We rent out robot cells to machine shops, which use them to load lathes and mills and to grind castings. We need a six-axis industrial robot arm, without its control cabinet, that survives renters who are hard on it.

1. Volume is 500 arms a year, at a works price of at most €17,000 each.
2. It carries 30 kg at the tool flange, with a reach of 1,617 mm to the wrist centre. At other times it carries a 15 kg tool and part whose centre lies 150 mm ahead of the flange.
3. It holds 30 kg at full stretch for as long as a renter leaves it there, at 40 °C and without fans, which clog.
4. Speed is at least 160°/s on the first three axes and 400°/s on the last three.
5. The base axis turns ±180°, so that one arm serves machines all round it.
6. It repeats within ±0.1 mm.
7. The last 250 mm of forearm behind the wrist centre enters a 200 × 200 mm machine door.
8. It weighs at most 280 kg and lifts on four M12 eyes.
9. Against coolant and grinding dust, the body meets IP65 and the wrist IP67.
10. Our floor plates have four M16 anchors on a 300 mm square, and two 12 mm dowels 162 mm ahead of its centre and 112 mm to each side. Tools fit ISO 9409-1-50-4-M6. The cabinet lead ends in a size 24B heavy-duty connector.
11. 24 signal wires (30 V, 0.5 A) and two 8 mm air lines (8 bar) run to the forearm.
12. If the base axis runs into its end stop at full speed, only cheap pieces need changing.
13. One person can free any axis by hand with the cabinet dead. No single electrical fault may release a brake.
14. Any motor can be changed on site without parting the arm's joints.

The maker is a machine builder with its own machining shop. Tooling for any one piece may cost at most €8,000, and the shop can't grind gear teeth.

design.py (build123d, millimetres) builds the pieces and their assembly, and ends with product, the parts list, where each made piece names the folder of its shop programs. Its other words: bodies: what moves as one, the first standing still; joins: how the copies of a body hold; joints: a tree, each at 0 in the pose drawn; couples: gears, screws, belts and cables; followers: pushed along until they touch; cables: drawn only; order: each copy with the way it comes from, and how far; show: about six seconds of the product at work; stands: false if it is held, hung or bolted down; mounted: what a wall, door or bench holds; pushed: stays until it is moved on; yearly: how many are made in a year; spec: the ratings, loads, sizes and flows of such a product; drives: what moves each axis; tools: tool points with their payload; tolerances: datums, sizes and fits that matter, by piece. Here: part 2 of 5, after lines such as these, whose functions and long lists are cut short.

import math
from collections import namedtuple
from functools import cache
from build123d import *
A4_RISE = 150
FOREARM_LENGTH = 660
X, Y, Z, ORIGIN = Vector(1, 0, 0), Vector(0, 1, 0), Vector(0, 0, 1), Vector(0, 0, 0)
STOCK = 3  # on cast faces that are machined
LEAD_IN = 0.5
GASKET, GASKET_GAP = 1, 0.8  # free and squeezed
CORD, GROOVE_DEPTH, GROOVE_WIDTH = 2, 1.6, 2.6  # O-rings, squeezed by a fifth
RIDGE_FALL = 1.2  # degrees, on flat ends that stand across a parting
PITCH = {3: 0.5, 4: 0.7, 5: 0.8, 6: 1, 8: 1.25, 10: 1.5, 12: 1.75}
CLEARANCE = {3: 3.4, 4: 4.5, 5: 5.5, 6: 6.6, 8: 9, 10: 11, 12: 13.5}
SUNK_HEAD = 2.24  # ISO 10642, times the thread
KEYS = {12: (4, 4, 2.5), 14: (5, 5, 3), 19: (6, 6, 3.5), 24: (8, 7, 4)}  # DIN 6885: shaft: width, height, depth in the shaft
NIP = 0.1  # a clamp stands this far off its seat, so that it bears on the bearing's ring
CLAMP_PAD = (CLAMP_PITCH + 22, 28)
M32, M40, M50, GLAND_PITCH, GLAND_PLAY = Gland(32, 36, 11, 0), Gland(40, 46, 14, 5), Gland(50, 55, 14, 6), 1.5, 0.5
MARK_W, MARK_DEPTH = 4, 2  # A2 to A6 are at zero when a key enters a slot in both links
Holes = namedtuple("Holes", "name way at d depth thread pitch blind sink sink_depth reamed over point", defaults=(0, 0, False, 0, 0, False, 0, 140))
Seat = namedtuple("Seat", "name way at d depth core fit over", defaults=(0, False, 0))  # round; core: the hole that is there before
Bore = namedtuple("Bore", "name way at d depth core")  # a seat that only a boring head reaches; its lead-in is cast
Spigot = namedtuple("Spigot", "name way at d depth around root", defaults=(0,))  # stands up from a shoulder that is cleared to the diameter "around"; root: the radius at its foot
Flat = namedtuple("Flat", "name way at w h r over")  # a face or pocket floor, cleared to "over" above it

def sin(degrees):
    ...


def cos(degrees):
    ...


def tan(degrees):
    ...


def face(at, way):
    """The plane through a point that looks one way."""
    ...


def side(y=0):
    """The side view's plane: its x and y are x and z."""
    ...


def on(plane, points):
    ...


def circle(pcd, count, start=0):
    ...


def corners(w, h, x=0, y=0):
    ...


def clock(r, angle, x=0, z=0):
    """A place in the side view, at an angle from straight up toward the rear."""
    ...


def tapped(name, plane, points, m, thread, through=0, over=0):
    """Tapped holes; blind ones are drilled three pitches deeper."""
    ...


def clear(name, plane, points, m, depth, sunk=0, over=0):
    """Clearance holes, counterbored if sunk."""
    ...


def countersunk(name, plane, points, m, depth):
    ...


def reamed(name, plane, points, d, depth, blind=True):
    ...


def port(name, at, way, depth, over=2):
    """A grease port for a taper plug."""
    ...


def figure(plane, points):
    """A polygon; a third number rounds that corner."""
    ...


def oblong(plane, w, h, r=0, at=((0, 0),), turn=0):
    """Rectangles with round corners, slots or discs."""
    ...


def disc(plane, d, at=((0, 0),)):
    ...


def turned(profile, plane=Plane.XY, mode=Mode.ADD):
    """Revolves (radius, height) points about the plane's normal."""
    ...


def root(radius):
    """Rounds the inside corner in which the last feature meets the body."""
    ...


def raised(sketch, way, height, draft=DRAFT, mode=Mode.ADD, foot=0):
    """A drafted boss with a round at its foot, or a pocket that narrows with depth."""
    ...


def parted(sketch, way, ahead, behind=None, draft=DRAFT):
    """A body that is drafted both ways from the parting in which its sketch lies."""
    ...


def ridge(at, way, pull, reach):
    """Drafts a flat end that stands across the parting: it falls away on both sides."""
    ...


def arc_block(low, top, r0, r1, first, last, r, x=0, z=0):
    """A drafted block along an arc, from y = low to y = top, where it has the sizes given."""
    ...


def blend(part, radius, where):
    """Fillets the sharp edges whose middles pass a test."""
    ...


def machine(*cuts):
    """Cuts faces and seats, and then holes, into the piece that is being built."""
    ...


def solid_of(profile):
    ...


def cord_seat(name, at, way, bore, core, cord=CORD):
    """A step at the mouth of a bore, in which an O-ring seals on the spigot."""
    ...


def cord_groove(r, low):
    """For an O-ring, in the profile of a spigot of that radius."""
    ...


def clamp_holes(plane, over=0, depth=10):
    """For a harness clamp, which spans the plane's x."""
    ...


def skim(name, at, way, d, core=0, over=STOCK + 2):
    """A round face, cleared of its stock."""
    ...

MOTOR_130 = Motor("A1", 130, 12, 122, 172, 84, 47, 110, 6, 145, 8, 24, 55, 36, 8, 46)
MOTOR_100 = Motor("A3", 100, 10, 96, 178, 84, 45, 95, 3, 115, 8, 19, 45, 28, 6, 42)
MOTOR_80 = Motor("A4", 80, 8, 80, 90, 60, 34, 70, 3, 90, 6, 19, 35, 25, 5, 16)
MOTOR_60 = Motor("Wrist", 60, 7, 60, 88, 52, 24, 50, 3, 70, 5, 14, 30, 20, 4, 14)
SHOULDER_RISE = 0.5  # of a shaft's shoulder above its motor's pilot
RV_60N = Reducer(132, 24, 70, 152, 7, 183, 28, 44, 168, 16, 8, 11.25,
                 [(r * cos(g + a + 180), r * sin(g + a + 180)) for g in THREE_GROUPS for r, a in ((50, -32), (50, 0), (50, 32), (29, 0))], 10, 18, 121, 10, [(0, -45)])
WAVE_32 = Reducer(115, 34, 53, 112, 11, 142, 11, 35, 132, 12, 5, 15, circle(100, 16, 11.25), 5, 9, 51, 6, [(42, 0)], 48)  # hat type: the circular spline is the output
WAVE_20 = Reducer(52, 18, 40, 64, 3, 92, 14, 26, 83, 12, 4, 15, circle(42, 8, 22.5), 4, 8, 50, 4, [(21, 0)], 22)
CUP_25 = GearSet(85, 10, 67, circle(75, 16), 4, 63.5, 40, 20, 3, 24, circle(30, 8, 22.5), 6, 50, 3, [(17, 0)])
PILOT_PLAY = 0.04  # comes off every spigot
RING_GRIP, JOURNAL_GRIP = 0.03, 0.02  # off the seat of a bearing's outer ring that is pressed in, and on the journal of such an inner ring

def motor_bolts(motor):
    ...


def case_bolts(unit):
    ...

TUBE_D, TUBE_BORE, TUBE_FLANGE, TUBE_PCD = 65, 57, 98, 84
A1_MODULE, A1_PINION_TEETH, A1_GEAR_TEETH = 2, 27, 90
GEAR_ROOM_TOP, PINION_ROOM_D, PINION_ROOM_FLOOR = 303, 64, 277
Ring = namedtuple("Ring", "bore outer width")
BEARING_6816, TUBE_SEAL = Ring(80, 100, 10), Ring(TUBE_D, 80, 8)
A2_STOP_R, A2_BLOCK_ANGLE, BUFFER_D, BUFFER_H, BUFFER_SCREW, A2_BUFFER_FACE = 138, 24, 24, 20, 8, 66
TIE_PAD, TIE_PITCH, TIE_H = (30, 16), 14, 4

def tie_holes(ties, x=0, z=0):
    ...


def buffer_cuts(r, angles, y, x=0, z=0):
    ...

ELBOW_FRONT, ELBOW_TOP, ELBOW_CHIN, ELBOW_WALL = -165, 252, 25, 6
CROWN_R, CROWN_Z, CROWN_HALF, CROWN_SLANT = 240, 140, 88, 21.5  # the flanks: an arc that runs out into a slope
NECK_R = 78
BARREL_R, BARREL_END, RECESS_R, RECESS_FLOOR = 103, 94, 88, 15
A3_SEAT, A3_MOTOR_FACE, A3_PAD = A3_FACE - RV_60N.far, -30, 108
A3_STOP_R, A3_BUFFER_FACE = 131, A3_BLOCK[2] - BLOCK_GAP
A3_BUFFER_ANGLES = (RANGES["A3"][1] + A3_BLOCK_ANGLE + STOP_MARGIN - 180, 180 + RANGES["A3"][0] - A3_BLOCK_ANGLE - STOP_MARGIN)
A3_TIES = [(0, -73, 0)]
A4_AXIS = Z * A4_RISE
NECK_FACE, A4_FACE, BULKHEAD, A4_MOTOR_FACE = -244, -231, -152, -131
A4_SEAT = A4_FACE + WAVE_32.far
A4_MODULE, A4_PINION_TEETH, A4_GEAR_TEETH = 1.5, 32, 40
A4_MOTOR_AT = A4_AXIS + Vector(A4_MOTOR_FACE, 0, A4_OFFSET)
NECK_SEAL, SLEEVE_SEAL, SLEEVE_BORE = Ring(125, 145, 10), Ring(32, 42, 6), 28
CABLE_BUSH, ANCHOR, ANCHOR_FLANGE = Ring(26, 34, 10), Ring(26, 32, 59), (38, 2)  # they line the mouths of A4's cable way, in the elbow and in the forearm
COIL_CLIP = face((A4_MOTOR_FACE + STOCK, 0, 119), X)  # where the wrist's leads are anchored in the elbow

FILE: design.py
RIB_X, RIB_W, RIB_HALF, RIB_TOP = (-129, -79), 20, 64, 260
LOAD_POINTS = [(x, y) for x in RIB_X for y in (-52, 52)]
HATCH_AT, HATCH_D, HATCH_HOLE, HATCH_PCD = Vector(-30, -93, A4_RISE), 68, 42, 57
NECK_LUG, BODY_LUG = (-217, 98, 46, 22, 80), (-92, 117, 38, 30, 97)  # x, z, length, height, y of the face
CLAMP_AT, CLAMP_RISE, CLAMP_SLOPE = (-118, 213), 0.5, 25  # on the arm's side, from where the conduit crosses to where the arm never passes
FLANK_WAY = Y * math.sqrt(1 - ((CLAMP_AT[1] - CROWN_Z) / CROWN_R) ** 2) + Z * (CLAMP_AT[1] - CROWN_Z) / CROWN_R
ELBOW_CLAMP = Plane(Vector(CLAMP_AT[0], CROWN_HALF - CROWN_R, CROWN_Z) + FLANK_WAY * (CROWN_R + CLAMP_RISE), x_dir=X.cross(FLANK_WAY) * cos(CLAMP_SLOPE) - X * sin(CLAMP_SLOPE), z_dir=FLANK_WAY)
MARK_L, MARK_H, MARK_FACE, A3_MARK_R = 38, 17, 84, 111
SPLIT_ANGLE, SPLIT_FROM_A3 = 53, 113
SPLIT_WAY = Vector(sin(SPLIT_ANGLE), 0, cos(SPLIT_ANGLE))
SPLIT = face(SPLIT_WAY * SPLIT_FROM_A3, SPLIT_WAY)  # its y runs up the slope
SPLIT_ENDS = (-20, 228)
SPLIT_SCREWS = [(s * u, v) for u, v in ((50, 216), (75, 150), (78, 54), (52, -11)) for s in (-1, 1)]
SPLIT_BOSS, SPLIT_CLAMP, SPLIT_LAND = 15, 7, 8
# height above the split; inset of the sides, the upper end and the lower end; corner radius
DOME = [(-2, 0.2, 0, 0, 10), (14, 2, 9, 6, 21), (29, 10, 24, 24, 34), (41, 26, 47, 52, 35), (47, 46, 76, 80, 24)]
DOME_ROOM = [(-3, 8, 5.5, 8, 8), (12, 9, 14, 13, 17), (26, 15, 29, 28, 30), (37, 29, 50, 55, 32), (42.5, 47, 77, 81, 23)]
ENTRY_WALL, ENTRY_TILT = 7, 50
ENTRY_AT, ENTRY_WAY = Vector(58, 93, 48), Z * cos(ENTRY_TILT) + X * sin(ENTRY_TILT)  # for the conduit's elbow
ENTRY_FACE = face(ENTRY_AT, ENTRY_WAY)
A3_GLAND_AT, A3_GLAND_SEAT = Vector(6, -38, RECESS_R + 12), 44  # in the motor room, on the wall of the A3 motor's recess
A3_PORT, A4_PORT = Vector(BARREL_R + 2, 27, 0), A4_AXIS + Vector(-187, 0, 87)
A4_OUTLET = Vector(ELBOW_FRONT - 2, CROWN_HALF + 0.5, CROWN_Z)

ELBOW_CUTS = [
    skim("barrel's end", Y * BARREL_END, Y, 2 * BARREL_R + 2, 140),
    Seat("A3 shroud", Y, Y * BARREL_END, RV_60N.flange + 3, BARREL_END - A3_SEAT, 140),
    Seat("A3 case pilot", Y, Y * A3_SEAT, RV_60N.body, RV_60N.length - RV_60N.far + GROOVE_DEPTH, 136, True),
    tapped("A3 case", face(Y * A3_SEAT, Y), case_bolts(RV_60N), RV_60N.bolt, 18),
    *buffer_cuts(A3_STOP_R, A3_BUFFER_ANGLES, A3_BUFFER_FACE),
    Flat("A3 zero mark", Y, Vector(0, BARREL_END - 10, 2 - A3_MARK_R), MARK_W, 12, MARK_W / 2, 9),
    Flat("A3 motor face", -Y, Y * A3_MOTOR_FACE, A3_PAD + 6, A3_PAD + 6, 10, STOCK + 1),
    Seat("A3 motor pilot", -Y, Y * A3_MOTOR_FACE, MOTOR_100.pilot, MOTOR_100.pilot_height + GROOVE_DEPTH, 76, True),
    tapped("A3 motor", face(Y * A3_MOTOR_FACE, -Y), motor_bolts(MOTOR_100), MOTOR_100.bolt, 17),
    skim("round cover's face", HATCH_AT, -Y, HATCH_D + 6),
    Seat("round cover's hole", -Y, HATCH_AT, HATCH_HOLE, 15),
    tapped("round cover", face(HATCH_AT, -Y), circle(HATCH_PCD, 8, 22.5), 4, 8),
    Flat("A4 zero mark", -Y, A4_AXIS + Vector(NECK_FACE + 2, MARK_DEPTH - MARK_FACE, 0), 20, MARK_W, MARK_W / 2, MARK_DEPTH + 1),
    skim("neck's face", A4_AXIS + X * NECK_FACE, -X, 176, 120),
    Seat("neck seal", -X, A4_AXIS + X * NECK_FACE, NECK_SEAL.outer, NECK_SEAL.width + 1, 120, True),
    Seat("A4 flange room", -X, A4_AXIS + X * (NECK_FACE + NECK_SEAL.width + 1), WAVE_32.flange + 1, A4_SEAT - NECK_FACE - NECK_SEAL.width - 1, 100),
    Seat("A4 case pilot", -X, A4_AXIS + X * A4_SEAT, WAVE_32.body, WAVE_32.length - WAVE_32.far + GROOVE_DEPTH, 96, True),
    skim("bulkhead", A4_AXIS + X * BULKHEAD, -X, 72),
    Seat("sleeve seal", -X, A4_AXIS + X * BULKHEAD, SLEEVE_SEAL.outer, SLEEVE_SEAL.width, 0, True),
    Seat("sleeve way", -X, A4_AXIS + X * (BULKHEAD + SLEEVE_SEAL.width), SLEEVE_SEAL.bore + 1, 3),
    Seat("cable way", -X, A4_AXIS + X * (BULKHEAD + SLEEVE_SEAL.width + 3), SLEEVE_BORE + 2, 17),
    Flat("A4 motor face", X, A4_MOTOR_AT - Z * 17, MOTOR_80.frame + 2, MOTOR_80.frame + 36, 10, STOCK + 1),
    Seat("A4 motor pilot", X, A4_MOTOR_AT, MOTOR_80.pilot, MOTOR_80.pilot_height + GROOVE_DEPTH, 54, True),
    Seat("cable bush", X, A4_AXIS + X * A4_MOTOR_FACE, CABLE_BUSH.outer, CABLE_BUSH.width, SLEEVE_BORE, True),
    skim("A3 gland's seat", A3_GLAND_AT, Z, A3_GLAND_SEAT + 6),
    Holes("A3 gland", Z, [A3_GLAND_AT], M32.d, 17, 17, GLAND_PITCH),
    *[Flat("load rib", Z, Vector(x, 0, RIB_TOP), RIB_W + 14, 2 * RIB_HALF + 24, 10, STOCK + 3) for x in RIB_X],
    tapped("added load", face(Z * RIB_TOP, Z), LOAD_POINTS, 8, 9),
    Flat("cover face", SPLIT_WAY, SPLIT.from_local_coords((0, 104)), 200, 276, 10, STOCK + 3),
    tapped("elbow cover", SPLIT, SPLIT_SCREWS, 5, 9),
]
ELBOW_DRILLINGS = [
    tapped("A4 case", face(A4_AXIS + X * A4_SEAT, -X), case_bolts(WAVE_32), WAVE_32.bolt, 13),
    tapped("A4 motor", face(A4_MOTOR_AT, X), motor_bolts(MOTOR_80), MOTOR_80.bolt, 10),
    tapped("cable ties", side(RECESS_FLOOR - TIE_H), tie_holes(A3_TIES), 5, 7, over=1),
    tapped("coil's clip", COIL_CLIP, [(0, 0)], 6, 12, over=1),
    port("A3 grease", A3_PORT, X, 44),
    port("A4 grease", A4_PORT, Z, 21),
    Holes("A4 grease way", X, [A4_PORT + Vector(15, 0, -17)], 6, 15),
    port("A4 outlet", A4_OUTLET, Y, 39),
    clamp_holes(ELBOW_CLAMP, 1)._replace(depth=12, thread=12, blind=False),
]
COVER_CUTS = [
    Flat("rim", -Z, Vector(0, 100, GASKET_GAP), 200, 276, 10, STOCK + 1),
    skim("gland nut's face", ENTRY_AT - ENTRY_WAY * ENTRY_WALL, -ENTRY_WAY, 65, over=28),
    skim("gland's face", ENTRY_AT, ENTRY_WAY, 78),
    Seat("gland's hole", ENTRY_WAY, ENTRY_AT, M50.d + GLAND_PLAY, ENTRY_WALL + 1),
    *[Flat("notch", Z, Vector(u + math.copysign(6.5, u), v, SPLIT_CLAMP), 24, 11, 5, 28) for u, v in SPLIT_SCREWS if abs(u) > 60],  # milled open to the flank
    clear("screws", Plane.XY.offset(SPLIT_CLAMP + 6), SPLIT_SCREWS, 5, SPLIT_CLAMP + 6, 6, over=34),
]


def crown_half(z):
    angle = max(math.degrees(math.asin((z - CROWN_Z) / CROWN_R)), -CROWN_SLANT) if z > 0 else -CROWN_SLANT
    return CROWN_HALF - CROWN_R + (CROWN_R - (z - CROWN_Z) * sin(angle)) / cos(angle)


def crown(s, inset=0):
    """Outlines what lies beyond the flank on one side, to be cut away."""
    at = lambda z: (s * (crown_half(z) - inset), z)
    low, knee, top = -112, CROWN_Z - CROWN_R * sin(CROWN_SLANT), ELBOW_TOP + 12
    with BuildSketch(Plane.YZ) as sketch:
        with BuildLine():
            ThreePointArc(at(knee), at(CROWN_Z), at(top))
            Polyline(at(top), (s * 120, top), (s * 120, low), at(low), at(knee))
        make_face()
    return sketch.sketch


def on_split(v, w):
    p = SPLIT.from_local_coords((0, v, w))
    return p.X, p.Z


def split_top(z, w):
    return on_split((z - on_split(0, w)[1]) / sin(SPLIT_ANGLE), w)


def elbow_half(s):
    """From the parting to one flank; on the motor's side the flank runs on over the barrel."""
    lift = STOCK + 2
    with BuildSketch(side()) as outline:
        Polygon((ELBOW_FRONT, 62), (ELBOW_FRONT + 13, ELBOW_CHIN), (0, ELBOW_CHIN), (BARREL_R - 8, 5), on_split(SPLIT_ENDS[0] - 1, lift), split_top(ELBOW_TOP, lift), (ELBOW_FRONT + 8, ELBOW_TOP), align=None)
        if s < 0:
            Circle(BARREL_R)
        fillet(outline.vertices().filter_by(lambda v: v.X < -60 and v.Y > 0 or s < 0 and v.X > 60 and 0 < v.Y < 40), 11)
    with BuildPart() as part:
        raised(outline.sketch, Y * s, CROWN_HALF + 4)
        extrude(crown(s), 200, both=True, mode=Mode.SUBTRACT)
        blend(part, 4.5, lambda p: abs(s * p.Y - crown_half(p.Z)) < 0.05 and SPLIT.to_local_coords(p).Z < 0 and (s < 0 or p.Z > 100 or p.X < -60))
    return part.part


def split_ring(w, sides, upper, lower, r):
    """An outline of the rear cover, which is built on the split as its floor."""
    low, high = SPLIT_ENDS[0] + lower, SPLIT_ENDS[1] - upper
    with BuildSketch(Plane.XY.offset(w)) as sketch:
        with BuildLine():
            flanks = [ThreePointArc(*((s * (crown_half(on_split(v, 0)[1]) - sides), v) for v in (low, (low + high) / 2, high))) for s in (1, -1)]
            for end in (0, 1):
                Line(flanks[0] @ end, flanks[1] @ end)
        make_face()
        fillet(sketch.vertices(), r)
    return sketch.sketch


def load_rib(x):
    with BuildPart() as part:
        parted(oblong(side(), RIB_W + 3, 36, 0, [(x, RIB_TOP + STOCK - 18)]), Y, RIB_HALF)
        blend(part, 8, lambda p: abs(p.Y) > RIB_HALF - 1 and abs(p.X - x) > 5)
    return part.part


def a3_pad():
    with BuildPart() as part:
        raised(oblong(side(RECESS_FLOOR + 1), A3_PAD + 3, A3_PAD + 3, 8), -Y, RECESS_FLOOR + 1 - A3_MOTOR_FACE + STOCK)
    return part.part


@cache
def elbow_outside():
    with BuildPart() as part:
        add(elbow_half(1))
        turned([(0, 0), (BARREL_R, 0), (BARREL_R - 2.5, BARREL_END + STOCK), (0, BARREL_END + STOCK)], face(ORIGIN, Y))
        root(4)
        add(elbow_half(-1))
        turned([(0, NECK_FACE - STOCK - 2), (NECK_R, NECK_FACE - STOCK - 2), (NECK_R + 1, ELBOW_FRONT - 14, 40), (NECK_R + 6, ELBOW_FRONT + 11), (0, ELBOW_FRONT + 11)], face(A4_AXIS, X))
        root(4)
        ridge(A4_AXIS + X * (NECK_FACE - STOCK - 1.5), -X, Y, NECK_R + 4)
        turned([(0, -53), (32.5, -51, 5), (38, -19), (0, -19)], face(A4_MOTOR_AT, X))
        root(3)
        add(a3_pad())
        first, last = A3_BUFFER_ANGLES
        arc_block(0, A3_BUFFER_FACE + 1.5, A3_STOP_R - 33, A3_STOP_R + 14.5, first - 6, last + 6, 9)
        arc_block(A3_BUFFER_FACE, A3_BUFFER_FACE + BUFFER_H, A3_STOP_R - 10, A3_STOP_R + 10, first + 2, last - 2, 4)
        for x in RIB_X:
            add(load_rib(x))
            root(3)
        raised(oblong(ELBOW_CLAMP, *CLAMP_PAD, 8), -FLANK_WAY, 10, -18)
        x, z, length, height, y = NECK_LUG
        for s in (-1, 1):
            raised(oblong(side(s * 40), length + 2, height + 2, 3, [(x, z)]), Y * s, y - 40, foot=3)
        x, z, length, height, y = BODY_LUG
        raised(oblong(side(-80), length + 2, height + 2, 3, [(x, z)]), -Y, y - 80, 4, foot=3)
        raised(disc(side(-76), HATCH_D + 3, [(HATCH_AT.X, HATCH_AT.Z)]), -Y, -HATCH_AT.Y + STOCK - 76, 4, foot=3)
        raised(oblong(side(-74), MARK_L / 2 + 4, MARK_H + 2, 8, [(NECK_FACE + MARK_L / 4 - 1, A4_RISE)]), -Y, MARK_FACE - 74, 6)
        raised(oblong(side(), 24, 26, 5, [(A3_PORT.X - 11.3, 0)]), Y, A3_PORT.Y + 13)
        turned([(0, -14), (15, -14), (12, 0), (0, 0.5)], face(A4_PORT, Z))
        root(2)
        raised(disc(side(70), 29, [(A4_OUTLET.X, A4_OUTLET.Z)]), Y, A4_OUTLET.Y - 70, 8)
        raised(oblong(side(), 22, 20, 5, [(0, 10 - A3_MARK_R)]), Y, BARREL_END - 2)
    return part.part


@cache
def motor_recess():
    with BuildPart() as part:
        turned([(0, RECESS_FLOOR), (RECESS_R - 2, RECESS_FLOOR, 4), (RECESS_R + 1.5, -110), (0, -110)], face(ORIGIN, Y))
        add(a3_pad(), mode=Mode.SUBTRACT)
        root(3)
        for turn in (45, -45):
            raised(oblong(side(RECESS_FLOOR + 1), 200, 10, turn=turn), -Y, 30, 3, Mode.SUBTRACT)
        for u, v, turn in A3_TIES:
            raised(oblong(side(RECESS_FLOOR + 1), *TIE_PAD, TIE_PAD[1] / 2, [(u, v)], turn), -Y, TIE_H + 1, 8, Mode.SUBTRACT)
    return part.part


@cache
def elbow_rooms():
    """The motor room with the A4 gear room ahead of it, and the A3 grease room."""
    with BuildPart() as upper:
        ceiling, front = ELBOW_TOP - ELBOW_WALL, A4_MOTOR_FACE - 6
        outline = [(front, 44, 8), (60, 44), on_split(SPLIT_ENDS[0] + SPLIT_LAND, -14), on_split(SPLIT_ENDS[0] + SPLIT_LAND, STOCK + 4), split_top(ceiling, STOCK + 4), (front, ceiling)]
        extrude(figure(side(), outline), CROWN_HALF, both=True)
        for s in (-1, 1):
            extrude(crown(s, ELBOW_WALL + 0.5), 200, both=True, mode=Mode.SUBTRACT)
        bosses = [(u + math.copysign(SPLIT_BOSS, u), v) for u, v in SPLIT_SCREWS]
        extrude(oblong(SPLIT.offset(-20), 3 * SPLIT_BOSS, SPLIT_BOSS, SPLIT_BOSS / 2, bosses), 32, mode=Mode.SUBTRACT)
        extrude(oblong(Plane.XY.offset(ceiling - 5), 20, 30, 8, [(x, y + math.copysign(7, y)) for x, y in LOAD_POINTS]), 8, mode=Mode.SUBTRACT)
        turned([(0, -120), (RECESS_R + 9, -120), (RECESS_R + 7, 120), (0, 120)], face(ORIGIN, Y), Mode.SUBTRACT)
        extrude(oblong(face(A4_AXIS + Vector(-145, 0, 35), X), MOTOR_80.frame + 6, 170, 16), 145 + A4_MOTOR_FACE + STOCK, mode=Mode.SUBTRACT)
        extrude(disc(side(-79), HATCH_D + 1, [(HATCH_AT.X, HATCH_AT.Z)]), 20, mode=Mode.SUBTRACT)
        turned([(0, NECK_FACE - STOCK - 3), (NECK_SEAL.outer / 2 - STOCK, NECK_FACE - STOCK - 3), (NECK_SEAL.outer / 2 - STOCK - 1, A4_SEAT - STOCK), (WAVE_32.body / 2 - STOCK, A4_SEAT - STOCK),
                (WAVE_32.body / 2 - STOCK - 1, BULKHEAD - STOCK, 4), (0, BULKHEAD - STOCK)], face(A4_AXIS, X))
        turned([(0, -42), (28, -42, 3), (29, STOCK + 2), (0, STOCK + 2)], face(A4_MOTOR_AT, X))
        turned([(0, -16), (A3_GLAND_SEAT / 2 + 2, -16), (A3_GLAND_SEAT / 2, STOCK), (0, STOCK)], face(A3_GLAND_AT, Z), Mode.SUBTRACT)
        extrude(disc(side(A3_BUFFER_FACE - 28), 22, [clock(A3_STOP_R, A3_BUFFER_ANGLES[1])]), 22, dir=Y, mode=Mode.SUBTRACT)  # behind a buffer's thread
    with BuildPart() as lower:
        turned([(0, BARREL_END + STOCK + 1), (RV_60N.body / 2 - STOCK, BARREL_END + STOCK + 1), (RV_60N.body / 2 - STOCK - 1.5, 42),
                (68, 41), (67, 25, 4), (40, 25, 5), (41, A3_MOTOR_FACE - STOCK - 1), (0, A3_MOTOR_FACE - STOCK - 1)], face(ORIGIN, Y))
    return upper.part, lower.part


@cache
def make_elbow_housing():
    with BuildPart() as part:
        add(elbow_outside())
        add([motor_recess(), *elbow_rooms()], mode=Mode.SUBTRACT)
        machine(*ELBOW_CUTS, *ELBOW_DRILLINGS)
    return part.part


@cache
def elbow_cover_outside():
    with BuildPart() as hood:
        turned([(0, 2), (36, 2), (42, -62), (0, -62)], ENTRY_FACE)
        split(bisect_by=Plane.XY.offset(9))
    with BuildPart() as skirt:  # gives the hood's lower flanks their draft
        for z, length, width in ((9, 24, 38.5), (52, 23, 37)):
            with BuildSketch(Plane.XY.offset(z)):
                with Locations((ENTRY_AT.X + 2, ENTRY_AT.Y)):
                    Ellipse(length, width)
        loft(ruled=True)
        split(bisect_by=ENTRY_FACE.offset(2), keep=Keep.BOTTOM)
    with BuildPart() as part:
        loft([split_ring(*row) for row in DOME])
        add([hood.part, skirt.part])
    return part.part


@cache
def elbow_cover_room():
    with BuildPart() as part:
        loft([split_ring(*row) for row in DOME_ROOM])
        with Locations(*SPLIT_SCREWS):
            add(solid_of(((0, -4), (SPLIT_BOSS / 2 + 0.5, -4), (SPLIT_BOSS / 2 + 2, 45), (0, 45))), mode=Mode.SUBTRACT)
        turned([(0, -ENTRY_WALL - 2), (34, -ENTRY_WALL - 2), (43, -1), (0, -1)], ENTRY_FACE, Mode.SUBTRACT)
        turned([(0, -ENTRY_WALL - 2), (32.8, -ENTRY_WALL - 2), (35, -52), (0, -52)], ENTRY_FACE)
    return part.part


@cache
def make_elbow_cover():
    with BuildPart() as part:
        add(elbow_cover_outside())
        add(elbow_cover_room(), mode=Mode.SUBTRACT)
        machine(*COVER_CUTS)
    return part.part


# ================================================================ forearm and wrist: the wrist centre at the origin, the elbow toward +x
FORK_R, FORK_SIDE, FORK_GAP, CROTCH, FORE_WALL = 62, 58, 47.5, 104, 7
FLARE_FROM, FLARE_TO, FLARE_H, COVER_END = 287, 372, 71, 388
SEAM, COLLAR_R = FOREARM_LENGTH + NECK_FACE - 1, 77
A4_OUTPUT = FOREARM_LENGTH + A4_FACE
HUB_T, HUB_PCD, HUB_SCREW = 19, 58, 8  # the steel hub between the A4 unit and the forearm
HUB_FACE, REAR_WALL, SCREW_FACE, SCREW_BOSS = A4_OUTPUT - HUB_T, 398, 372, 82
CROTCH_WALL, CROTCH_CORE, CAP_SEAT, CAP_SEAT_DEPTH, CAP_WIDTH = 12, 76, 80, 9.5, 7
COVER_H, COVER_RIM, COVER_FLAT, COVER_WALL, COVER_LAND, COVER_CLAMP = 30, 7, 31, 4, 13.5, 5.5
COVER_SCREWS = [(-56.5, 0), (COVER_END - 6.5, 0), *[(x, s * 55.5) for x in (9, 101, 193, 285) for s in (-1, 1)], (371, 64), (371, -64)]
COVER_PLUGS = [(58, -15), (58, 15)]
BELT_PITCH, BELT_W, BELT_T = 5, 9, 2
MOTOR_TEETH, A5_TEETH, A6_TEETH = 24, 32, 24
A5_BELT, A6_BELT = 460, 670
SLIDE_T, SLIDE_BOSS, SLIDE_SCREWS, SLIDE_TRAVEL = 6, 9, [(-16, 38.5), (-16, -38.5), (58, 0)], 5
WRIST_MOTOR_FACE = FORK_SIDE - SLIDE_BOSS
OUTLET_AT, OUTLET, OUTLET_WINDOW = Vector(330, 0, 75), (78, 62), (54, 42)
OUTLET_SCREWS = corners(66, 50)
PAD_X, PAD_TOP = (165, 213), 69
A5_FACE, A5_WALL, CUP_PILOT, A5_SHOULDER = 29, 20, 31, 32  # from the middle plane: the cup's seat, the mitre room's floor, the top of the cup's pilot and the main bearing's seat

A5_PILOT, A5_FLANGE, A5_FLANGE_T, A5_SCREWS = 89, 102, 3, circle(95, 16, 11.25)
# A preloaded crossed roller ring, clamped by both its rings, locates the wrist from the left cheek; the 6811 in the right cheek floats, and takes radial load only.
ROLLER_RING, BEARING_6811, BEARING_6901, BEARING_6001, BEARING_688 = Ring(80, 96, 8), Ring(55, 72, 9), Ring(12, 24, 6), Ring(12, 28, 8), Ring(8, 16, 5)
WRIST_SEAL, NOSE_SEAL, INPUT_SEAL, CROSS_SEAL = Ring(85, 95, 5), Ring(63, 70, 5), Ring(15, 21, 3), Ring(16, 24, 5)
WRIST_R, WRIST_SIDE, NOSE_R, NOSE_FACE = 60, 46.5, 46, 68
ROLLER_TOP, ROLLER_SHOULDERS, CARRIER_D, CARRIER_SCREWS = A5_SHOULDER + ROLLER_RING.width, (84, 92), 112, circle(104, 8, 22.5)
CARRIER_SEAT, THIN_CORD, THIN_SQUEEZED, SHAFT_FLOAT, CHEEK_CORE = ROLLER_TOP - NIP, 1, 0.75, 1, 64
A6_FACE = NOSE_FACE + WAVE_20.far
TRUNNION_FLANGE, TRUNNION_PCD, TRUNNION_SEAT, TRUNNION_PILOT = 69, 63, 41, 48
SLEEVE_SEAT, SLEEVE_PILOT, SLEEVE_PCD, SLEEVE_FLANGE, A6_PILOT_DEPTH = 38, 41, 48, 54, 16


def pitch_radius(teeth):
    return teeth * BELT_PITCH / (2 * math.pi)


def centres(belt, teeth):
    """The distance of two pulleys under a belt of that length."""
    b, step = belt - BELT_PITCH * (teeth + MOTOR_TEETH) / 2, pitch_radius(teeth) - pitch_radius(MOTOR_TEETH)
    return round((b + math.sqrt(b * b - 8 * step * step)) / 4, 1)


A5_MOTOR_X, A6_MOTOR_X = centres(A5_BELT, A5_TEETH), centres(A6_BELT, A6_TEETH)
# side, from x, to x, height
FORE_WINDOWS = [(-1, A5_MOTOR_X - 37, A5_MOTOR_X + 49, 64), (-1, 230, 374, 84), (1, 122, 228, 84), (1, A6_MOTOR_X - 37, A6_MOTOR_X + 49, 64), (-1, 345, 374, 100), (1, 345, 374, 100)]


def side_cuts(s, motor_x):
    way, plane = Y * s, side(s * FORK_SIDE)
    holes = lambda name, points, m, thread, through=0: tapped(name, plane, points, m, thread, through)._replace(way=way)
    return [Flat("side face", way, Vector((COVER_END + 1 - 74) / 2, s * FORK_SIDE, 0), COVER_END + 1 + 74, 176, 10, 22),
            Flat("hub screws' face", way, Vector(SCREW_FACE - 11, -s, 0), 22, 96, 10, SCREW_BOSS / 2 + 2),
            Seat("housing's pilot", way, way * FORK_SIDE, A5_PILOT, 15, CHEEK_CORE - 2, True), tapped(f"{'right' if s > 0 else 'left'} housing", face(way * FORK_SIDE, way), A5_SCREWS, 3, 6.5),
            holes("side cover", COVER_SCREWS, 4, 7), holes("sliding flange", [(motor_x + u, v) for u, v in SLIDE_SCREWS], 5, 11.5, 11.5)]


FOREARM_CUTS = [
    *side_cuts(-1, A5_MOTOR_X),
    Flat("A4 zero mark", -Y, Vector(SEAM - 2, MARK_DEPTH - MARK_FACE, 0), 20, MARK_W, MARK_W / 2, MARK_DEPTH + 1),
    *side_cuts(1, A6_MOTOR_X),
    *[Flat("fork", Z * s, Vector((CROTCH - 76) / 2, 0, -s), CROTCH + 76, 2 * FORK_GAP, 10, FORK_R + 2) for s in (1, -1)],
    Flat("A5 zero mark", Z, Vector(0, FORK_GAP + 1.5, FORK_R - MARK_DEPTH), MARK_W, 10, MARK_W / 2, MARK_DEPTH + 1),
    Flat("outlet face", Z, OUTLET_AT, OUTLET[0] + 8, OUTLET[1] + 8, 10, STOCK + 1),
    Flat("outlet window", Z, OUTLET_AT - Z * 22, *OUTLET_WINDOW, 8, 22),
    tapped("outlet plate", face(OUTLET_AT, Z), OUTLET_SCREWS, 4, 8),
    tapped("added load", face(Z * PAD_TOP, Z), [(x, y) for x in PAD_X for y in (-18, 18)], 6, 7, over=1),
    skim("collar's end", X * SEAM, X, 178),
    Seat("A4 hub", X, X * SEAM, NECK_SEAL.bore + PILOT_PLAY, SEAM - HUB_FACE, 0, True),
    Seat("anchor's flange", X, X * HUB_FACE, ANCHOR_FLANGE[0] + 1, ANCHOR_FLANGE[1] + NIP),
    Seat("cable anchor", X, X * (HUB_FACE - ANCHOR_FLANGE[1] - NIP), ANCHOR.outer, HUB_FACE - SCREW_FACE - 1, 0, True),
    Holes("A4 hub", X, on(face(X * HUB_FACE, X), circle(HUB_PCD, 8, 22.5)), CLEARANCE[HUB_SCREW], HUB_FACE - SCREW_FACE + 1),
    reamed("A4 dowel", face(X * HUB_FACE, X), WAVE_32.dowel_at, WAVE_32.dowel, 9),
    Bore("sealing cap", -X, X * CROTCH, CAP_SEAT, CAP_SEAT_DEPTH, CROTCH_CORE),
]
SIDE_COVER_CUTS = [
    Flat("rim", -Z, Vector((COVER_END - FORK_R) / 2, 0, 0), COVER_END + FORK_R + 16, 2 * FLARE_H + 16, 10, STOCK),
    Seat("A5 housing's room", -Z, ORIGIN, A5_FLANGE + 2, A5_FLANGE_T, 2 * (FORK_R - COVER_LAND) - 2),
    Flat("rear screw's notch", Z, Vector(COVER_END - 1, 0, COVER_CLAMP), 20, 9, 4, COVER_H - COVER_CLAMP + 1),
    clear("screws", Plane.XY.offset(COVER_CLAMP + 4), COVER_SCREWS, 4, COVER_CLAMP + 4, 4, over=21),
    tapped("bracket points", Plane.XY.offset(COVER_H), COVER_PLUGS, 4, COVER_WALL + 1, COVER_WALL + 1, over=1),
]
WRIST_CUTS = [
    *[Flat("side", Y * s, Vector(-5, s * WRIST_SIDE, 0), 142, 2 * WRIST_R + 12, 10, STOCK + 3) for s in (-1, 1)],
    Seat("seal carrier", -Y, Y * -WRIST_SIDE, CARRIER_D, WRIST_SIDE - CARRIER_SEAT, 0, True),
    Seat("carrier's O-ring", -Y, Y * -CARRIER_SEAT, ROLLER_RING.outer + 3.4, THIN_SQUEEZED - NIP),
    Seat("A5 bearing", -Y, Y * (THIN_SQUEEZED - ROLLER_TOP), ROLLER_RING.outer, ROLLER_RING.width - THIN_SQUEEZED, 0, True),
    Seat("outer ring's shoulder", -Y, Y * -A5_SHOULDER, ROLLER_SHOULDERS[1], A5_SHOULDER - CUP_PILOT),
    Spigot("clamp ring's room", -Y, Y * -CUP_PILOT, CUP_25.boss, 1.5, ROLLER_SHOULDERS[1] - 2),
    Spigot("cup's pilot", -Y, Y * -CUP_PILOT, CUP_25.bore - PILOT_PLAY, CUP_PILOT - A5_FACE, CUP_25.pilot),
    Seat("A5 shaft's bearing", -Y, Y * -CUP_PILOT, BEARING_688.outer, BEARING_688.width + SHAFT_FLOAT, 0, True),
    tapped("seal carrier", face(Y * -CARRIER_SEAT, -Y), CARRIER_SCREWS, 3, 7.5),
    tapped("A5 cup", face(Y * -A5_FACE, -Y), CUP_25.pattern, CUP_25.tap, A5_FACE - A5_WALL, A5_FACE - A5_WALL),
    reamed("A5 dowel", face(Y * -A5_FACE, -Y), CUP_25.dowel_at, CUP_25.dowel, 5),
    Seat("right seal", Y, Y * WRIST_SIDE, WRIST_SEAL.outer, WRIST_SEAL.width, 36, True),
    Seat("trunnion's flange", Y, Y * (WRIST_SIDE - WRIST_SEAL.width), WRIST_SEAL.bore + 3, WRIST_SIDE - WRIST_SEAL.width - TRUNNION_SEAT, 36),
    Seat("trunnion's pilot", Y, Y * TRUNNION_SEAT, TRUNNION_PILOT, TRUNNION_SEAT + A5_WALL, 36, True),
    tapped("trunnion", face(Y * TRUNNION_SEAT, Y), circle(TRUNNION_PCD, 6, 30), 3, 7),
    Flat("A5 zero mark", Y, Vector(0, WRIST_SIDE - 8, WRIST_R + 2), MARK_W, 10, MARK_W / 2, 8),
    skim("nose", X * -NOSE_FACE, -X, 2 * NOSE_R + 8, 30),
    Seat("A6 case pilot", -X, X * -NOSE_FACE, WAVE_20.body, A6_PILOT_DEPTH, 30, True),
    cord_seat("A6 case seal", X * -NOSE_FACE, -X, WAVE_20.body, WAVE_20.body - 2),
    Seat("sleeve's flange", -X, X * (A6_PILOT_DEPTH - NOSE_FACE), SLEEVE_FLANGE + 1, NOSE_FACE - A6_PILOT_DEPTH - SLEEVE_SEAT, 30),
    Seat("bearing sleeve", -X, X * -SLEEVE_SEAT, SLEEVE_PILOT, SLEEVE_SEAT - 10, 30, True),
    tapped("A6 case", face(X * -NOSE_FACE, -X), case_bolts(WAVE_20), WAVE_20.bolt, 9.2),
]
WRIST_PORTS = [Vector(-51, -16, s * 46) for s in (1, -1)]
MITRE_PORTS = [X * cos(75) + Z * s * sin(75) for s in (1, -1)]  # their ways from the wrist centre
WRIST_DRILLINGS = [
    tapped("bearing sleeve", face(X * -SLEEVE_SEAT, -X), circle(SLEEVE_PCD, 4, 45), 3, 6),
    *[Holes("A6 grease", Z * (1 if p.Z > 0 else -1), [p], 6, 26, 10, PITCH[6], over=4) for p in WRIST_PORTS],
    *[Holes("mitre grease", way, [way * WRIST_R], 6, WRIST_R - TRUNNION_PILOT / 2 + 1, 10, PITCH[6], over=1) for way in MITRE_PORTS],
]


def fork_outline(plane, r, end, flare, chamfer_by):
    """Round at the wrist, straight, then flared toward the elbow."""
    with BuildSketch(plane) as sketch:
        with BuildLine():
            ThreePointArc((0, -r), (-r, 0), (0, r))
            half = [(0, r), (FLARE_FROM, r), (min(FLARE_TO, end - chamfer_by - 2), flare), (end - chamfer_by, flare), (end, flare - chamfer_by)]
            Polyline(*half, *[(x, -z) for x, z in half[::-1]])
        make_face()
    return sketch.sketch


@cache
def forearm_outside():
    fall = tan(RIDGE_FALL) * 90
    with BuildPart() as part:
        extrude(fork_outline(side(), FORK_R, COVER_END + 6, FLARE_H, 2), 70, both=True)
        turned([(0, 262), (FORK_R - 3, 262), (COLLAR_R - 1, 378, 120), (COLLAR_R - 0.5, 394), (0, 394)], face(ORIGIN, X))
        wide = FORK_SIDE + STOCK + 1
        extrude(figure(Plane.YZ, [(wide, 0), (wide - fall, 90), (fall - wide, 90), (-wide, 0), (fall - wide, -90), (wide - fall, -90)]), 400, both=True, mode=Mode.INTERSECT)
        end = SEAM + STOCK + 1
        turned([(0, COVER_END - 5), (COLLAR_R - 0.3, COVER_END - 2), (COLLAR_R + 0.5, end + 1), (0, end + 1)], face(ORIGIN, X))
        ridge(X * end, X, Z, COLLAR_R + 2)
        gap = oblong(Plane.XY, CROTCH + 76, 2 * (FORK_GAP - STOCK - 1), 8, [((CROTCH - 76) / 2 - STOCK - 1, 0)])
        for way in (Z, -Z):
            raised(gap, way, 70, -1.2, Mode.SUBTRACT)
        raised(oblong(Plane.XY.offset(FORK_R - 2), OUTLET[0] + 3, OUTLET[1] + 3, 8, [(OUTLET_AT.X, 0)]), Z, OUTLET_AT.Z + STOCK - FORK_R + 2, 4)
        raised(oblong(Plane.XY.offset(FORK_R - 1), 24, 64, 12, [(x, 0) for x in PAD_X]), Z, PAD_TOP - FORK_R + 1, 10, foot=3)
        raised(oblong(side(-72), MARK_L / 2 + 3, MARK_H + 3, 8, [(SEAM - MARK_L / 4 + 1, 0)]), -Y, MARK_FACE - 72, 8)
    return part.part


@cache
def forearm_room():
    with BuildPart() as part:
        extrude(oblong(face(X * (CROTCH + CROTCH_WALL), X), 2 * FORK_GAP, 2 * (FORK_R - FORE_WALL), 10), REAR_WALL - CROTCH - CROTCH_WALL)
        extrude(disc(face(X * (SCREW_FACE - STOCK), X), SCREW_BOSS), REAR_WALL - SCREW_FACE + STOCK, mode=Mode.SUBTRACT)
        turned([(0, -6), (CAP_SEAT / 2 + 1.5, -6), (CAP_SEAT / 2 + 1.5, 0), (CROTCH_CORE / 2, 6), (CROTCH_CORE / 2, CROTCH_WALL + 1), (0, CROTCH_WALL + 1)], face(X * CROTCH, X))
        for s, first, last, height in FORE_WINDOWS:
            extrude(oblong(side(s * 40), last - first, height, 8, [((first + last) / 2, 0)]), 24, dir=Y * s)
    return part.part


def cheek_cores():
    with BuildPart() as part:
        extrude(disc(side(), CHEEK_CORE), 64, both=True)
    return part.part


@cache
def make_forearm():
    with BuildPart() as part:
        add(forearm_outside())
        add([forearm_room(), cheek_cores()], mode=Mode.SUBTRACT)
        machine(*FOREARM_CUTS)
    return part.part


def cover_rim(z, inset):
    return fork_outline(Plane.XY.offset(z), FORK_R - inset, COVER_END - inset, FLARE_H - inset, 8)


def side_cover_outside():
    with BuildPart() as part:
        loft([cover_rim(1 - STOCK, 0), cover_rim(COVER_RIM, 0.4), fork_outline(Plane.XY.offset(COVER_H), COVER_FLAT, COVER_END - 5, COVER_FLAT + 0.5, 3)], ruled=True)
    return part.part


def side_cover_room():
    with BuildPart() as part:
        loft([cover_rim(-STOCK, COVER_LAND - 0.3), cover_rim(9, COVER_LAND + 0.3),
              fork_outline(Plane.XY.offset(COVER_H - COVER_WALL), COVER_FLAT - 1, COVER_END - 17, COVER_FLAT - 0.5, 3)], ruled=True)
    return part.part


@cache
def make_side_cover():
    with BuildPart() as part:
        add(side_cover_outside())
        add(side_cover_room(), mode=Mode.SUBTRACT)
        machine(*SIDE_COVER_CUTS)
    return part.part


@cache
def wrist_outside():
    wide, end = WRIST_SIDE + STOCK, NOSE_FACE + STOCK
    with BuildPart() as part:
        extrude(disc(side(), 2 * WRIST_R), wide + 1, both=True)
        turned([(0, 0), (NOSE_R + 3, 0), (NOSE_R + 3, 20), (NOSE_R, end + 1), (0, end + 1)], face(ORIGIN, -X))
        root(2)
        for way, at in ((Y, wide), (-Y, wide), (-X, end)):
            ridge(way * at, way, Z, WRIST_R + 4)
    return part.part


@cache
def wrist_room():
    with BuildPart() as part:
        turned([(0, STOCK - A5_WALL), (19, STOCK - A5_WALL, 3), (21, WRIST_SIDE + STOCK + 2), (0, WRIST_SIDE + STOCK + 2)], face(ORIGIN, Y))
        turned([(0, 0), (16, 0), (18, NOSE_FACE + STOCK + 2), (0, NOSE_FACE + STOCK + 2)], face(ORIGIN, -X))
    return part.part


@cache
def make_wrist_body():
    with BuildPart() as part:
        add(wrist_outside())
        add(wrist_room(), mode=Mode.SUBTRACT)
        machine(*WRIST_CUTS, *WRIST_DRILLINGS)
    return part.part


# ================================================================ gears, pulleys and shafts
BACKLASH = 0.02  # off each wheel's teeth, times the module: 0.04 of play at A1's full reach
KEY_PLAY = 0.1
A1_GEAR_LOW, A1_GEAR_W, A1_GEAR_PCD, A1_INPUT_D, A1_INPUT_TOP = 282, 18, 106, 124, 285
Pinion = namedtuple("Pinion", "module teeth bore hub length width")
A1_PINION = Pinion(A1_MODULE, A1_PINION_TEETH, MOTOR_130.shaft, 40, 60.5, 22)
A4_PINION = Pinion(A4_MODULE, A4_PINION_TEETH, MOTOR_80.shaft, 32, 32.5, 16)
A1_PINION_RECESS = (34, 11)
A4_GEAR_X, A4_GEAR_W, A4_GEAR_PCD, A4_INPUT_D, A4_GEAR_PILOT = -168, 14, 42, WAVE_32.hub, 4
PULLEY_FLANGE, PULLEY_TEETH, PULLEY_END, DISC_T = 67, 70, 80, 3  # from the forearm's middle plane
PITCH_LINE, TOOTH_W, TOOTH_DEPTH, GROOVE_R, GROOVE_FLARE, TIP_R = 0.57, 3, 2.2, 1.6, 6, 0.5  # HTD 5M
MITRE_MODULE, MITRE_TEETH, MITRE_WIDTH, MITRE_TOE, MITRE_BACK = 1.5, 24, 8, 13, 28  # toe and back from the wrist centre
SHAFT_D, SHAFT_COLLAR = 12, CROSS_SEAL.bore
# The cross shaft's 6001 at the pulley, clamped in the trunnion, locates it; the one behind the mitre gear floats. The lip seal lies between them.
GEAR_BEARING, PULLEY_BEARING, OUTPUT_BEARINGS = MITRE_BACK, FORK_SIDE - BEARING_6001.width, MITRE_BACK
CROSS_COLLAR = GEAR_BEARING + BEARING_6001.width
CROSS_SEAL_AT = CROSS_COLLAR + SHAFT_FLOAT
A6_HUB = (52, 72)  # the ends of the A6 wave generator
SPLINE_SEAT = A5_FACE + CUP_25.rise
SPLINE_TOP = SPLINE_SEAT + CUP_25.width
A5_HUB, A5_COVER_T, CIRCLIP_T = (49.5, SPLINE_TOP - 1.5), 3, 1  # the ends of the A5 wave generator
# The 6901, clamped in the cover and on the shaft, locates the A5 shaft; the 688 on its far end floats in the wrist body.
A5_COVER_NOSE = A5_HUB[1] + 0.5
A5_COLLAR = A5_COVER_NOSE + INPUT_SEAL.width + 0.5
A5_PULLEY_SEAT = A5_COLLAR + BEARING_6901.width
A5_COVER_END, A5_BOSS_R, RETAINER_T, RETAINER_SCREWS = A5_PULLEY_SEAT - NIP, 19, 2.5, circle(30, 4, 45)
A5_PULLEY_RECESS = Spigot("room for the retainer", -Z, Z * A5_PULLEY_SEAT, 19, RETAINER_T + 0.5, 2 * A5_BOSS_R + 2)
MITRE_KEY, A6_PULLEY_KEY, A6_WAVE_KEY, A5_WAVE_KEY, A5_PULLEY_KEY = (15, 10), (62, 16), (54, 16), (50.5, 10), (A5_PULLEY_SEAT + 0.2, 8)  # where it begins, and its length
CAP_PCD, CAP_T, TRUNNION_T = 42, 3, 4
SLEEVE_END = OUTPUT_BEARINGS + 2 * BEARING_6001.width
RING_T, RING_NOSE, RING_END = 10, 75, 101
FLANGE_D, FLANGE_PCD, FLANGE_RECESS, FLANGE_SUNK = 63, 50, (31.5, 6), 7  # ISO 9409-1-50-4-M6


def flank(module, teeth, steps=5):
    """(radius, half angle) up one flank of an involute tooth, from the root."""
    pitch = module * teeth / 2
    base, root, tip = pitch * cos(20), pitch - 1.25 * module, pitch + module
    roll = lambda r: math.sqrt(r * r / base / base - 1) - math.acos(base / r)
    half = lambda r: math.degrees((math.pi / 2 - BACKLASH) / teeth + roll(pitch) - roll(r))
    low = max(base + 0.02, root + 0.3 * module)
    return [(root, half(low) + math.degrees(0.2 * module / root))] + [(r, half(r)) for r in (low + (tip - low) * k / (steps - 1) for k in range(steps))]


def tooth_gaps(z, module, teeth):
    """The gaps of a spur wheel that has a tooth on its x axis."""
    rows = flank(module, teeth, 3)
    up, down = ([(r * cos(mid + s * a), r * sin(mid + s * a), z) for r, a in rows] for mid, s in ((0, 1), (360 / teeth, -1)))
    out = [Vector(p) + Vector(p[0], p[1]).normalized() * module for p in (up[-1], down[-1])]
    rim = [*Wire.make_polygon([up[1], up[0], down[0], down[1]], False).edges(), *Wire.make_polygon([up[-1], *out, down[-1]], False).edges()]
    gap = Face(Wire([*rim, *(Edge.make_three_point_arc(*points[1:]) for points in (up, down))]))
    return [Rot(0, 0, 360 * k / teeth) * gap for k in range(teeth)]


def keyway_top(bore):
    _, height, depth = KEYS[bore]
    return bore / 2 + height - depth + 3 * KEY_PLAY


def keyway(bore, low, high):
    """DIN 6885, in a hub, toward +x."""
    top = keyway_top(bore)
    extrude(oblong(Plane.XY.offset(low), top, KEYS[bore][0], 0, [(top / 2, 0)]), high - low, mode=Mode.SUBTRACT)


def keyseat(bore, low, length):
    width, _, depth = KEYS[bore]
    return Flat("keyseat", X, Vector(bore / 2 - depth, 0, low + length / 2), width, length, width / 2, depth + 0.5)


def chamfered(points, size=LEAD_IN):
    """Breaks the corners of a profile that are marked "c"; a number after the mark is the size."""
    out = []
    for before, p, after in zip([points[-1], *points], points, [*points[1:], points[0]]):
        if "c" in p:
            c = p[3] if len(p) > 3 else size
            out += [tuple(round(a + (b - a) * c / math.dist(p[:2], q[:2]), 3) for a, b in zip(p[:2], q[:2])) for q in (before, after)]
        else:
            out.append(p)
    return out


def round_piece(profile, *cuts):
    with BuildPart() as part:
        turned(profile)
        machine(*cuts)
    return part.part


def pinion_profile(p, recess=None):
    tip, r = p.module * (p.teeth + 2) / 2, p.bore / 2
    end = [(recess[0] / 2, p.length, "c"), (recess[0] / 2, p.length - recess[1]), (r, p.length - recess[1])] if recess else [(r, p.length, "c")]
    return chamfered([(r, 0, "c", 0.3), (p.hub / 2, 0, "c"), (p.hub / 2, p.length - p.width), (tip, p.length - p.width, "c"), (tip, p.length, "c"), *end])


A1_PINION_PROFILE, A4_PINION_PROFILE = pinion_profile(A1_PINION, A1_PINION_RECESS), pinion_profile(A4_PINION)
A1_GEAR_TIP, A4_GEAR_TIP = A1_MODULE * (A1_GEAR_TEETH + 2) / 2, A4_MODULE * (A4_GEAR_TEETH + 2) / 2
A1_GEAR_SEAT, A1_JOURNAL = GEAR_ROOM_TOP - A1_GEAR_LOW, BEARING_6816.bore + JOURNAL_GRIP
A1_GEAR_PROFILE = chamfered([(TUBE_D / 2 + 1.5, A1_INPUT_TOP - A1_GEAR_LOW, "c"), (A1_INPUT_D / 2, A1_INPUT_TOP - A1_GEAR_LOW), (A1_INPUT_D / 2, 0, "c"), (A1_GEAR_TIP, 0, "c"),
                             (A1_GEAR_TIP, A1_GEAR_W, "c"), (47, A1_GEAR_W), (47, A1_GEAR_SEAT - 0.8), (42.5, A1_GEAR_SEAT - 0.8), (42.5, A1_GEAR_SEAT), (A1_JOURNAL / 2, A1_GEAR_SEAT),
                             (A1_JOURNAL / 2, A1_GEAR_SEAT + BEARING_6816.width, "c"), (TUBE_D / 2 + 1.5, A1_GEAR_SEAT + BEARING_6816.width, "c")])
A1_GEAR_HOLES = clear("screws", Plane.XY.offset(A1_GEAR_W), circle(A1_GEAR_PCD, 6), 6, A1_GEAR_W - A1_INPUT_TOP + A1_GEAR_LOW, 6.5)
A4_GEAR_PROFILE = chamfered([(WAVE_32.bore / 2, A4_GEAR_PILOT), (A4_INPUT_D / 2, A4_GEAR_PILOT), (A4_INPUT_D / 2, 0, "c"), (A4_GEAR_TIP, 0, "c"), (A4_GEAR_TIP, A4_GEAR_W, "c"), (WAVE_32.bore / 2, A4_GEAR_W)])
A4_GEAR_HOLES = clear("screws", Plane.XY.offset(A4_GEAR_W), circle(A4_GEAR_PCD, 6), 3, A4_GEAR_W - A4_GEAR_PILOT, 3.2)


def spur(profile, module, teeth, low, high, bore=0, holes=()):
    with BuildPart() as part:
        turned(profile)
        extrude(tooth_gaps(low, module, teeth), high - low, dir=Z, mode=Mode.SUBTRACT)
        if bore:
            keyway(bore, 0, high)
        machine(*holes)
    return part.part


def make_a1_gear():
    return spur(A1_GEAR_PROFILE, A1_MODULE, A1_GEAR_TEETH, 0, A1_GEAR_W, holes=[A1_GEAR_HOLES])


def make_a1_pinion():
    p = A1_PINION
    return spur(A1_PINION_PROFILE, p.module, p.teeth, p.length - p.width, p.length, p.bore)


def make_a4_gear():
    return spur(A4_GEAR_PROFILE, A4_MODULE, A4_GEAR_TEETH, 0, A4_GEAR_W, holes=[A4_GEAR_HOLES])


def make_a4_pinion():
    p = A4_PINION
    return spur(A4_PINION_PROFILE, p.module, p.teeth, p.length - p.width, p.length, p.bore)


def pulley_radius(teeth):
    return round(pitch_radius(teeth) - PITCH_LINE, 2)


def pulley_profile(teeth, bore, *back):
    """back: from the bore's seat out to the flange."""
    r = pulley_radius(teeth)
    return chamfered([*back, (r + 3, PULLEY_FLANGE), (r + 3, PULLEY_TEETH), (r, PULLEY_TEETH), (r, PULLEY_END, "c", 0.3), (bore / 2, PULLEY_END, "c", 0.3)])


MOTOR_PULLEY_SEAT = WRIST_MOTOR_FACE + MOTOR_60.pilot_height + SHOULDER_RISE
PULLEYS = {
    "motor": (MOTOR_TEETH, MOTOR_60.shaft, (MOTOR_60.shaft / 2, MOTOR_PULLEY_SEAT, "c", 0.3), (13, MOTOR_PULLEY_SEAT, "c"), (13, PULLEY_FLANGE)),
    "A5": (A5_TEETH, SHAFT_D, (SHAFT_D / 2, A5_PULLEY_SEAT, "c", 0.3), (A5_BOSS_R + 1, A5_PULLEY_SEAT), (A5_BOSS_R + 1, PULLEY_FLANGE)),
    "A6": (A6_TEETH, SHAFT_D, (SHAFT_D / 2, FORK_SIDE, "c", 0.3), (8.5, FORK_SIDE), (8.5, FORK_SIDE + 1), (11, FORK_SIDE + 1), (11, PULLEY_FLANGE)),
}


def belt_groove(teeth, inset=0):
    """One groove, open toward +x: the tip's round, the flared flank and the round floor. With an inset it is a cutter's path."""
    r, out, along = pulley_radius(teeth), Vector(-sin(GROOVE_FLARE), cos(GROOVE_FLARE)), Vector(cos(GROOVE_FLARE), sin(GROOVE_FLARE))
    floor = X * (r - TOOTH_DEPTH + GROOVE_R)
    low = floor + out * (GROOVE_R + TIP_R)
    tip = low + along * (math.sqrt((r - TIP_R) ** 2 - low.dot(out) ** 2) - low.dot(along))
    half = [tip + way.normalized() * (TIP_R + inset) for way in (tip, tip.normalized() - out, -out)] + [floor + out * (GROOVE_R - inset)]
    other = [Vector(p.X, -p.Y) for p in half[::-1]]
    return [Edge.make_three_point_arc(*half[:3]), Edge.make_line(*half[2:]), Edge.make_three_point_arc(half[3], floor - X * (GROOVE_R - inset), other[0]),
            Edge.make_line(*other[:2]), Edge.make_three_point_arc(*other[1:])]


def pulley(teeth, bore, *back, cuts=()):
    groove = belt_groove(teeth)
    ends = groove[-1] @ 1, groove[0] @ 0
    gap = Face(Wire([*groove, *Wire.make_polygon([ends[0], ends[0] * 1.1, ends[1] * 1.1, ends[1]], False).edges()]))
    with BuildPart() as part:
        turned(pulley_profile(teeth, bore, *back))
        extrude([Pos(0, 0, PULLEY_TEETH) * Rot(0, 0, 360 * k / teeth) * gap for k in range(teeth)], PULLEY_END - PULLEY_TEETH, dir=Z, mode=Mode.SUBTRACT)
        keyway(bore, back[0][1], PULLEY_END)
        machine(*cuts)
    return part.part


def make_motor_pulley():
    return pulley(*PULLEYS["motor"])


def make_a5_pulley():
    return pulley(*PULLEYS["A5"], cuts=[A5_PULLEY_RECESS])


def make_a6_pulley():
    return pulley(*PULLEYS["A6"])


def washer_profile(d, t, m, sunk=True):
    """An end washer that holds a wheel on its shaft."""
    hole, head = CLEARANCE[m] / 2, SUNK_HEAD * m / 2
    return chamfered([(hole, 0), (d / 2, 0, "c", 0.3), (d / 2, t, "c", 0.3), *([(head, t), (hole, round(t - head + hole, 2))] if sunk else [(hole, t)])])


END_WASHERS = {"A1": washer_profile(A1_PINION_RECESS[0] - 1, DISC_T, MOTOR_130.tap, False), "A4": washer_profile(28, 4, MOTOR_80.tap), "mitre": washer_profile(SHAFT_COLLAR, DISC_T, 4),
               "small": washer_profile(43, DISC_T, 4), "large": washer_profile(56, DISC_T, 4)}


def make_a1_washer():
    return round_piece(END_WASHERS["A1"])


def make_a4_washer():
    return round_piece(END_WASHERS["A4"])


def make_mitre_washer():
    return round_piece(END_WASHERS["mitre"])


def make_small_pulley_disc():
    return round_piece(END_WASHERS["small"])


def make_large_pulley_disc():
    return round_piece(END_WASHERS["large"])


def shaft_profile(collar_from, collar_to, end):
    r = SHAFT_D / 2
    return chamfered([(0, MITRE_TOE + 0.5), (r, MITRE_TOE + 0.5, "c"), (r, collar_from), (SHAFT_COLLAR / 2, collar_from), (SHAFT_COLLAR / 2, collar_to, "c"), (r, collar_to), (r, end, "c"), (0, end)])


def end_thread(z):
    return tapped("end screw", Plane.XY.offset(z), [(0, 0)], 4, 11)


CROSS_SHAFT_PROFILE, OUTPUT_SHAFT_PROFILE = shaft_profile(CROSS_COLLAR, PULLEY_BEARING, PULLEY_END - 1), shaft_profile(SLEEVE_END, A6_HUB[0], A6_HUB[1] - 0.5)
TOE_THREAD = tapped("gear screw", face(Z * (MITRE_TOE + 0.5), -Z), [(0, 0)], 4, 10)
CROSS_SHAFT_CUTS = [keyseat(SHAFT_D, *MITRE_KEY), keyseat(SHAFT_D, *A6_PULLEY_KEY), TOE_THREAD, end_thread(PULLEY_END - 1)]
OUTPUT_SHAFT_CUTS = [keyseat(SHAFT_D, *MITRE_KEY), keyseat(SHAFT_D, *A6_WAVE_KEY), TOE_THREAD, end_thread(A6_HUB[1] - 0.5)]
A5_SHAFT_FOOT, CIRCLIP_GROOVE = CUP_PILOT - BEARING_688.width, (SHAFT_D / 2 - 0.25, A5_HUB[0] - CIRCLIP_T - 0.1)  # DIN 471
A5_TIP = BEARING_688.bore + 0.005  # k5
A5_SHAFT_PROFILE = chamfered([(0, A5_SHAFT_FOOT), (A5_TIP / 2, A5_SHAFT_FOOT, "c"), (A5_TIP / 2, CUP_PILOT), (SHAFT_D / 2, CUP_PILOT, "c", 1),
                              (SHAFT_D / 2, CIRCLIP_GROOVE[1]), CIRCLIP_GROOVE, (CIRCLIP_GROOVE[0], A5_HUB[0]), (SHAFT_D / 2, A5_HUB[0]), (SHAFT_D / 2, A5_HUB[1]), (INPUT_SEAL.bore / 2, A5_HUB[1]),
                              (INPUT_SEAL.bore / 2, A5_COLLAR, "c", 0.3), (SHAFT_D / 2, A5_COLLAR), (SHAFT_D / 2, PULLEY_END - 0.2, "c", 0.3), (0, PULLEY_END - 0.2)])
A5_SHAFT_CUTS = [keyseat(SHAFT_D, *A5_WAVE_KEY), keyseat(SHAFT_D, A5_PULLEY_KEY[0], A5_PULLEY_KEY[1] + 3), end_thread(PULLEY_END - 0.2)]


def make_a5_shaft():
    return round_piece(A5_SHAFT_PROFILE, *A5_SHAFT_CUTS)


def make_cross_shaft():
    return round_piece(CROSS_SHAFT_PROFILE, *CROSS_SHAFT_CUTS)


def make_output_shaft():
    return round_piece(OUTPUT_SHAFT_PROFILE, *OUTPUT_SHAFT_CUTS)


TRUNNION_JOURNAL, TRUNNION_GROOVE, TRUNNION_R = FORK_SIDE - BEARING_6811.width, TRUNNION_SEAT - 7, (TRUNNION_PILOT - PILOT_PLAY) / 2
TRUNNION_D = BEARING_6811.bore + JOURNAL_GRIP
TRUNNION_PROFILE = chamfered([(BEARING_6001.outer / 2, GEAR_BEARING, "c"), (TRUNNION_R, GEAR_BEARING, "c"), *cord_groove(TRUNNION_R, TRUNNION_GROOVE), (TRUNNION_R, TRUNNION_SEAT), (TRUNNION_FLANGE / 2, TRUNNION_SEAT),
                              (TRUNNION_FLANGE / 2, TRUNNION_SEAT + TRUNNION_T, "c", 0.3), (28.5, TRUNNION_SEAT + TRUNNION_T), (28.5, TRUNNION_JOURNAL), (TRUNNION_D / 2, TRUNNION_JOURNAL),
                              (TRUNNION_D / 2, FORK_SIDE, "c"), (BEARING_6001.outer / 2, FORK_SIDE, "c"), (BEARING_6001.outer / 2, PULLEY_BEARING), (12, PULLEY_BEARING), (12, PULLEY_BEARING - 1),
                              (9.5, PULLEY_BEARING - 1), (9.5, CROSS_SEAL_AT + CROSS_SEAL.width), (CROSS_SEAL.outer / 2, CROSS_SEAL_AT + CROSS_SEAL.width),
                              (CROSS_SEAL.outer / 2, CROSS_SEAL_AT, "c"), (BEARING_6001.outer / 2, CROSS_SEAL_AT)])
TRUNNION_CUTS = [clear("screws", Plane.XY.offset(TRUNNION_SEAT + TRUNNION_T), circle(TRUNNION_PCD, 6, 30), 3, TRUNNION_T), tapped("cap", Plane.XY.offset(FORK_SIDE), circle(CAP_PCD, 3, 90), 3, 6)]
TRUNNION_CAP_PROFILE = chamfered([(12, 0), (29.5, 0), (29.5, CAP_T, "c"), (12, CAP_T)])
TRUNNION_CAP_HOLES = countersunk("screws", Plane.XY.offset(CAP_T), circle(CAP_PCD, 3, 90), 3, CAP_T)
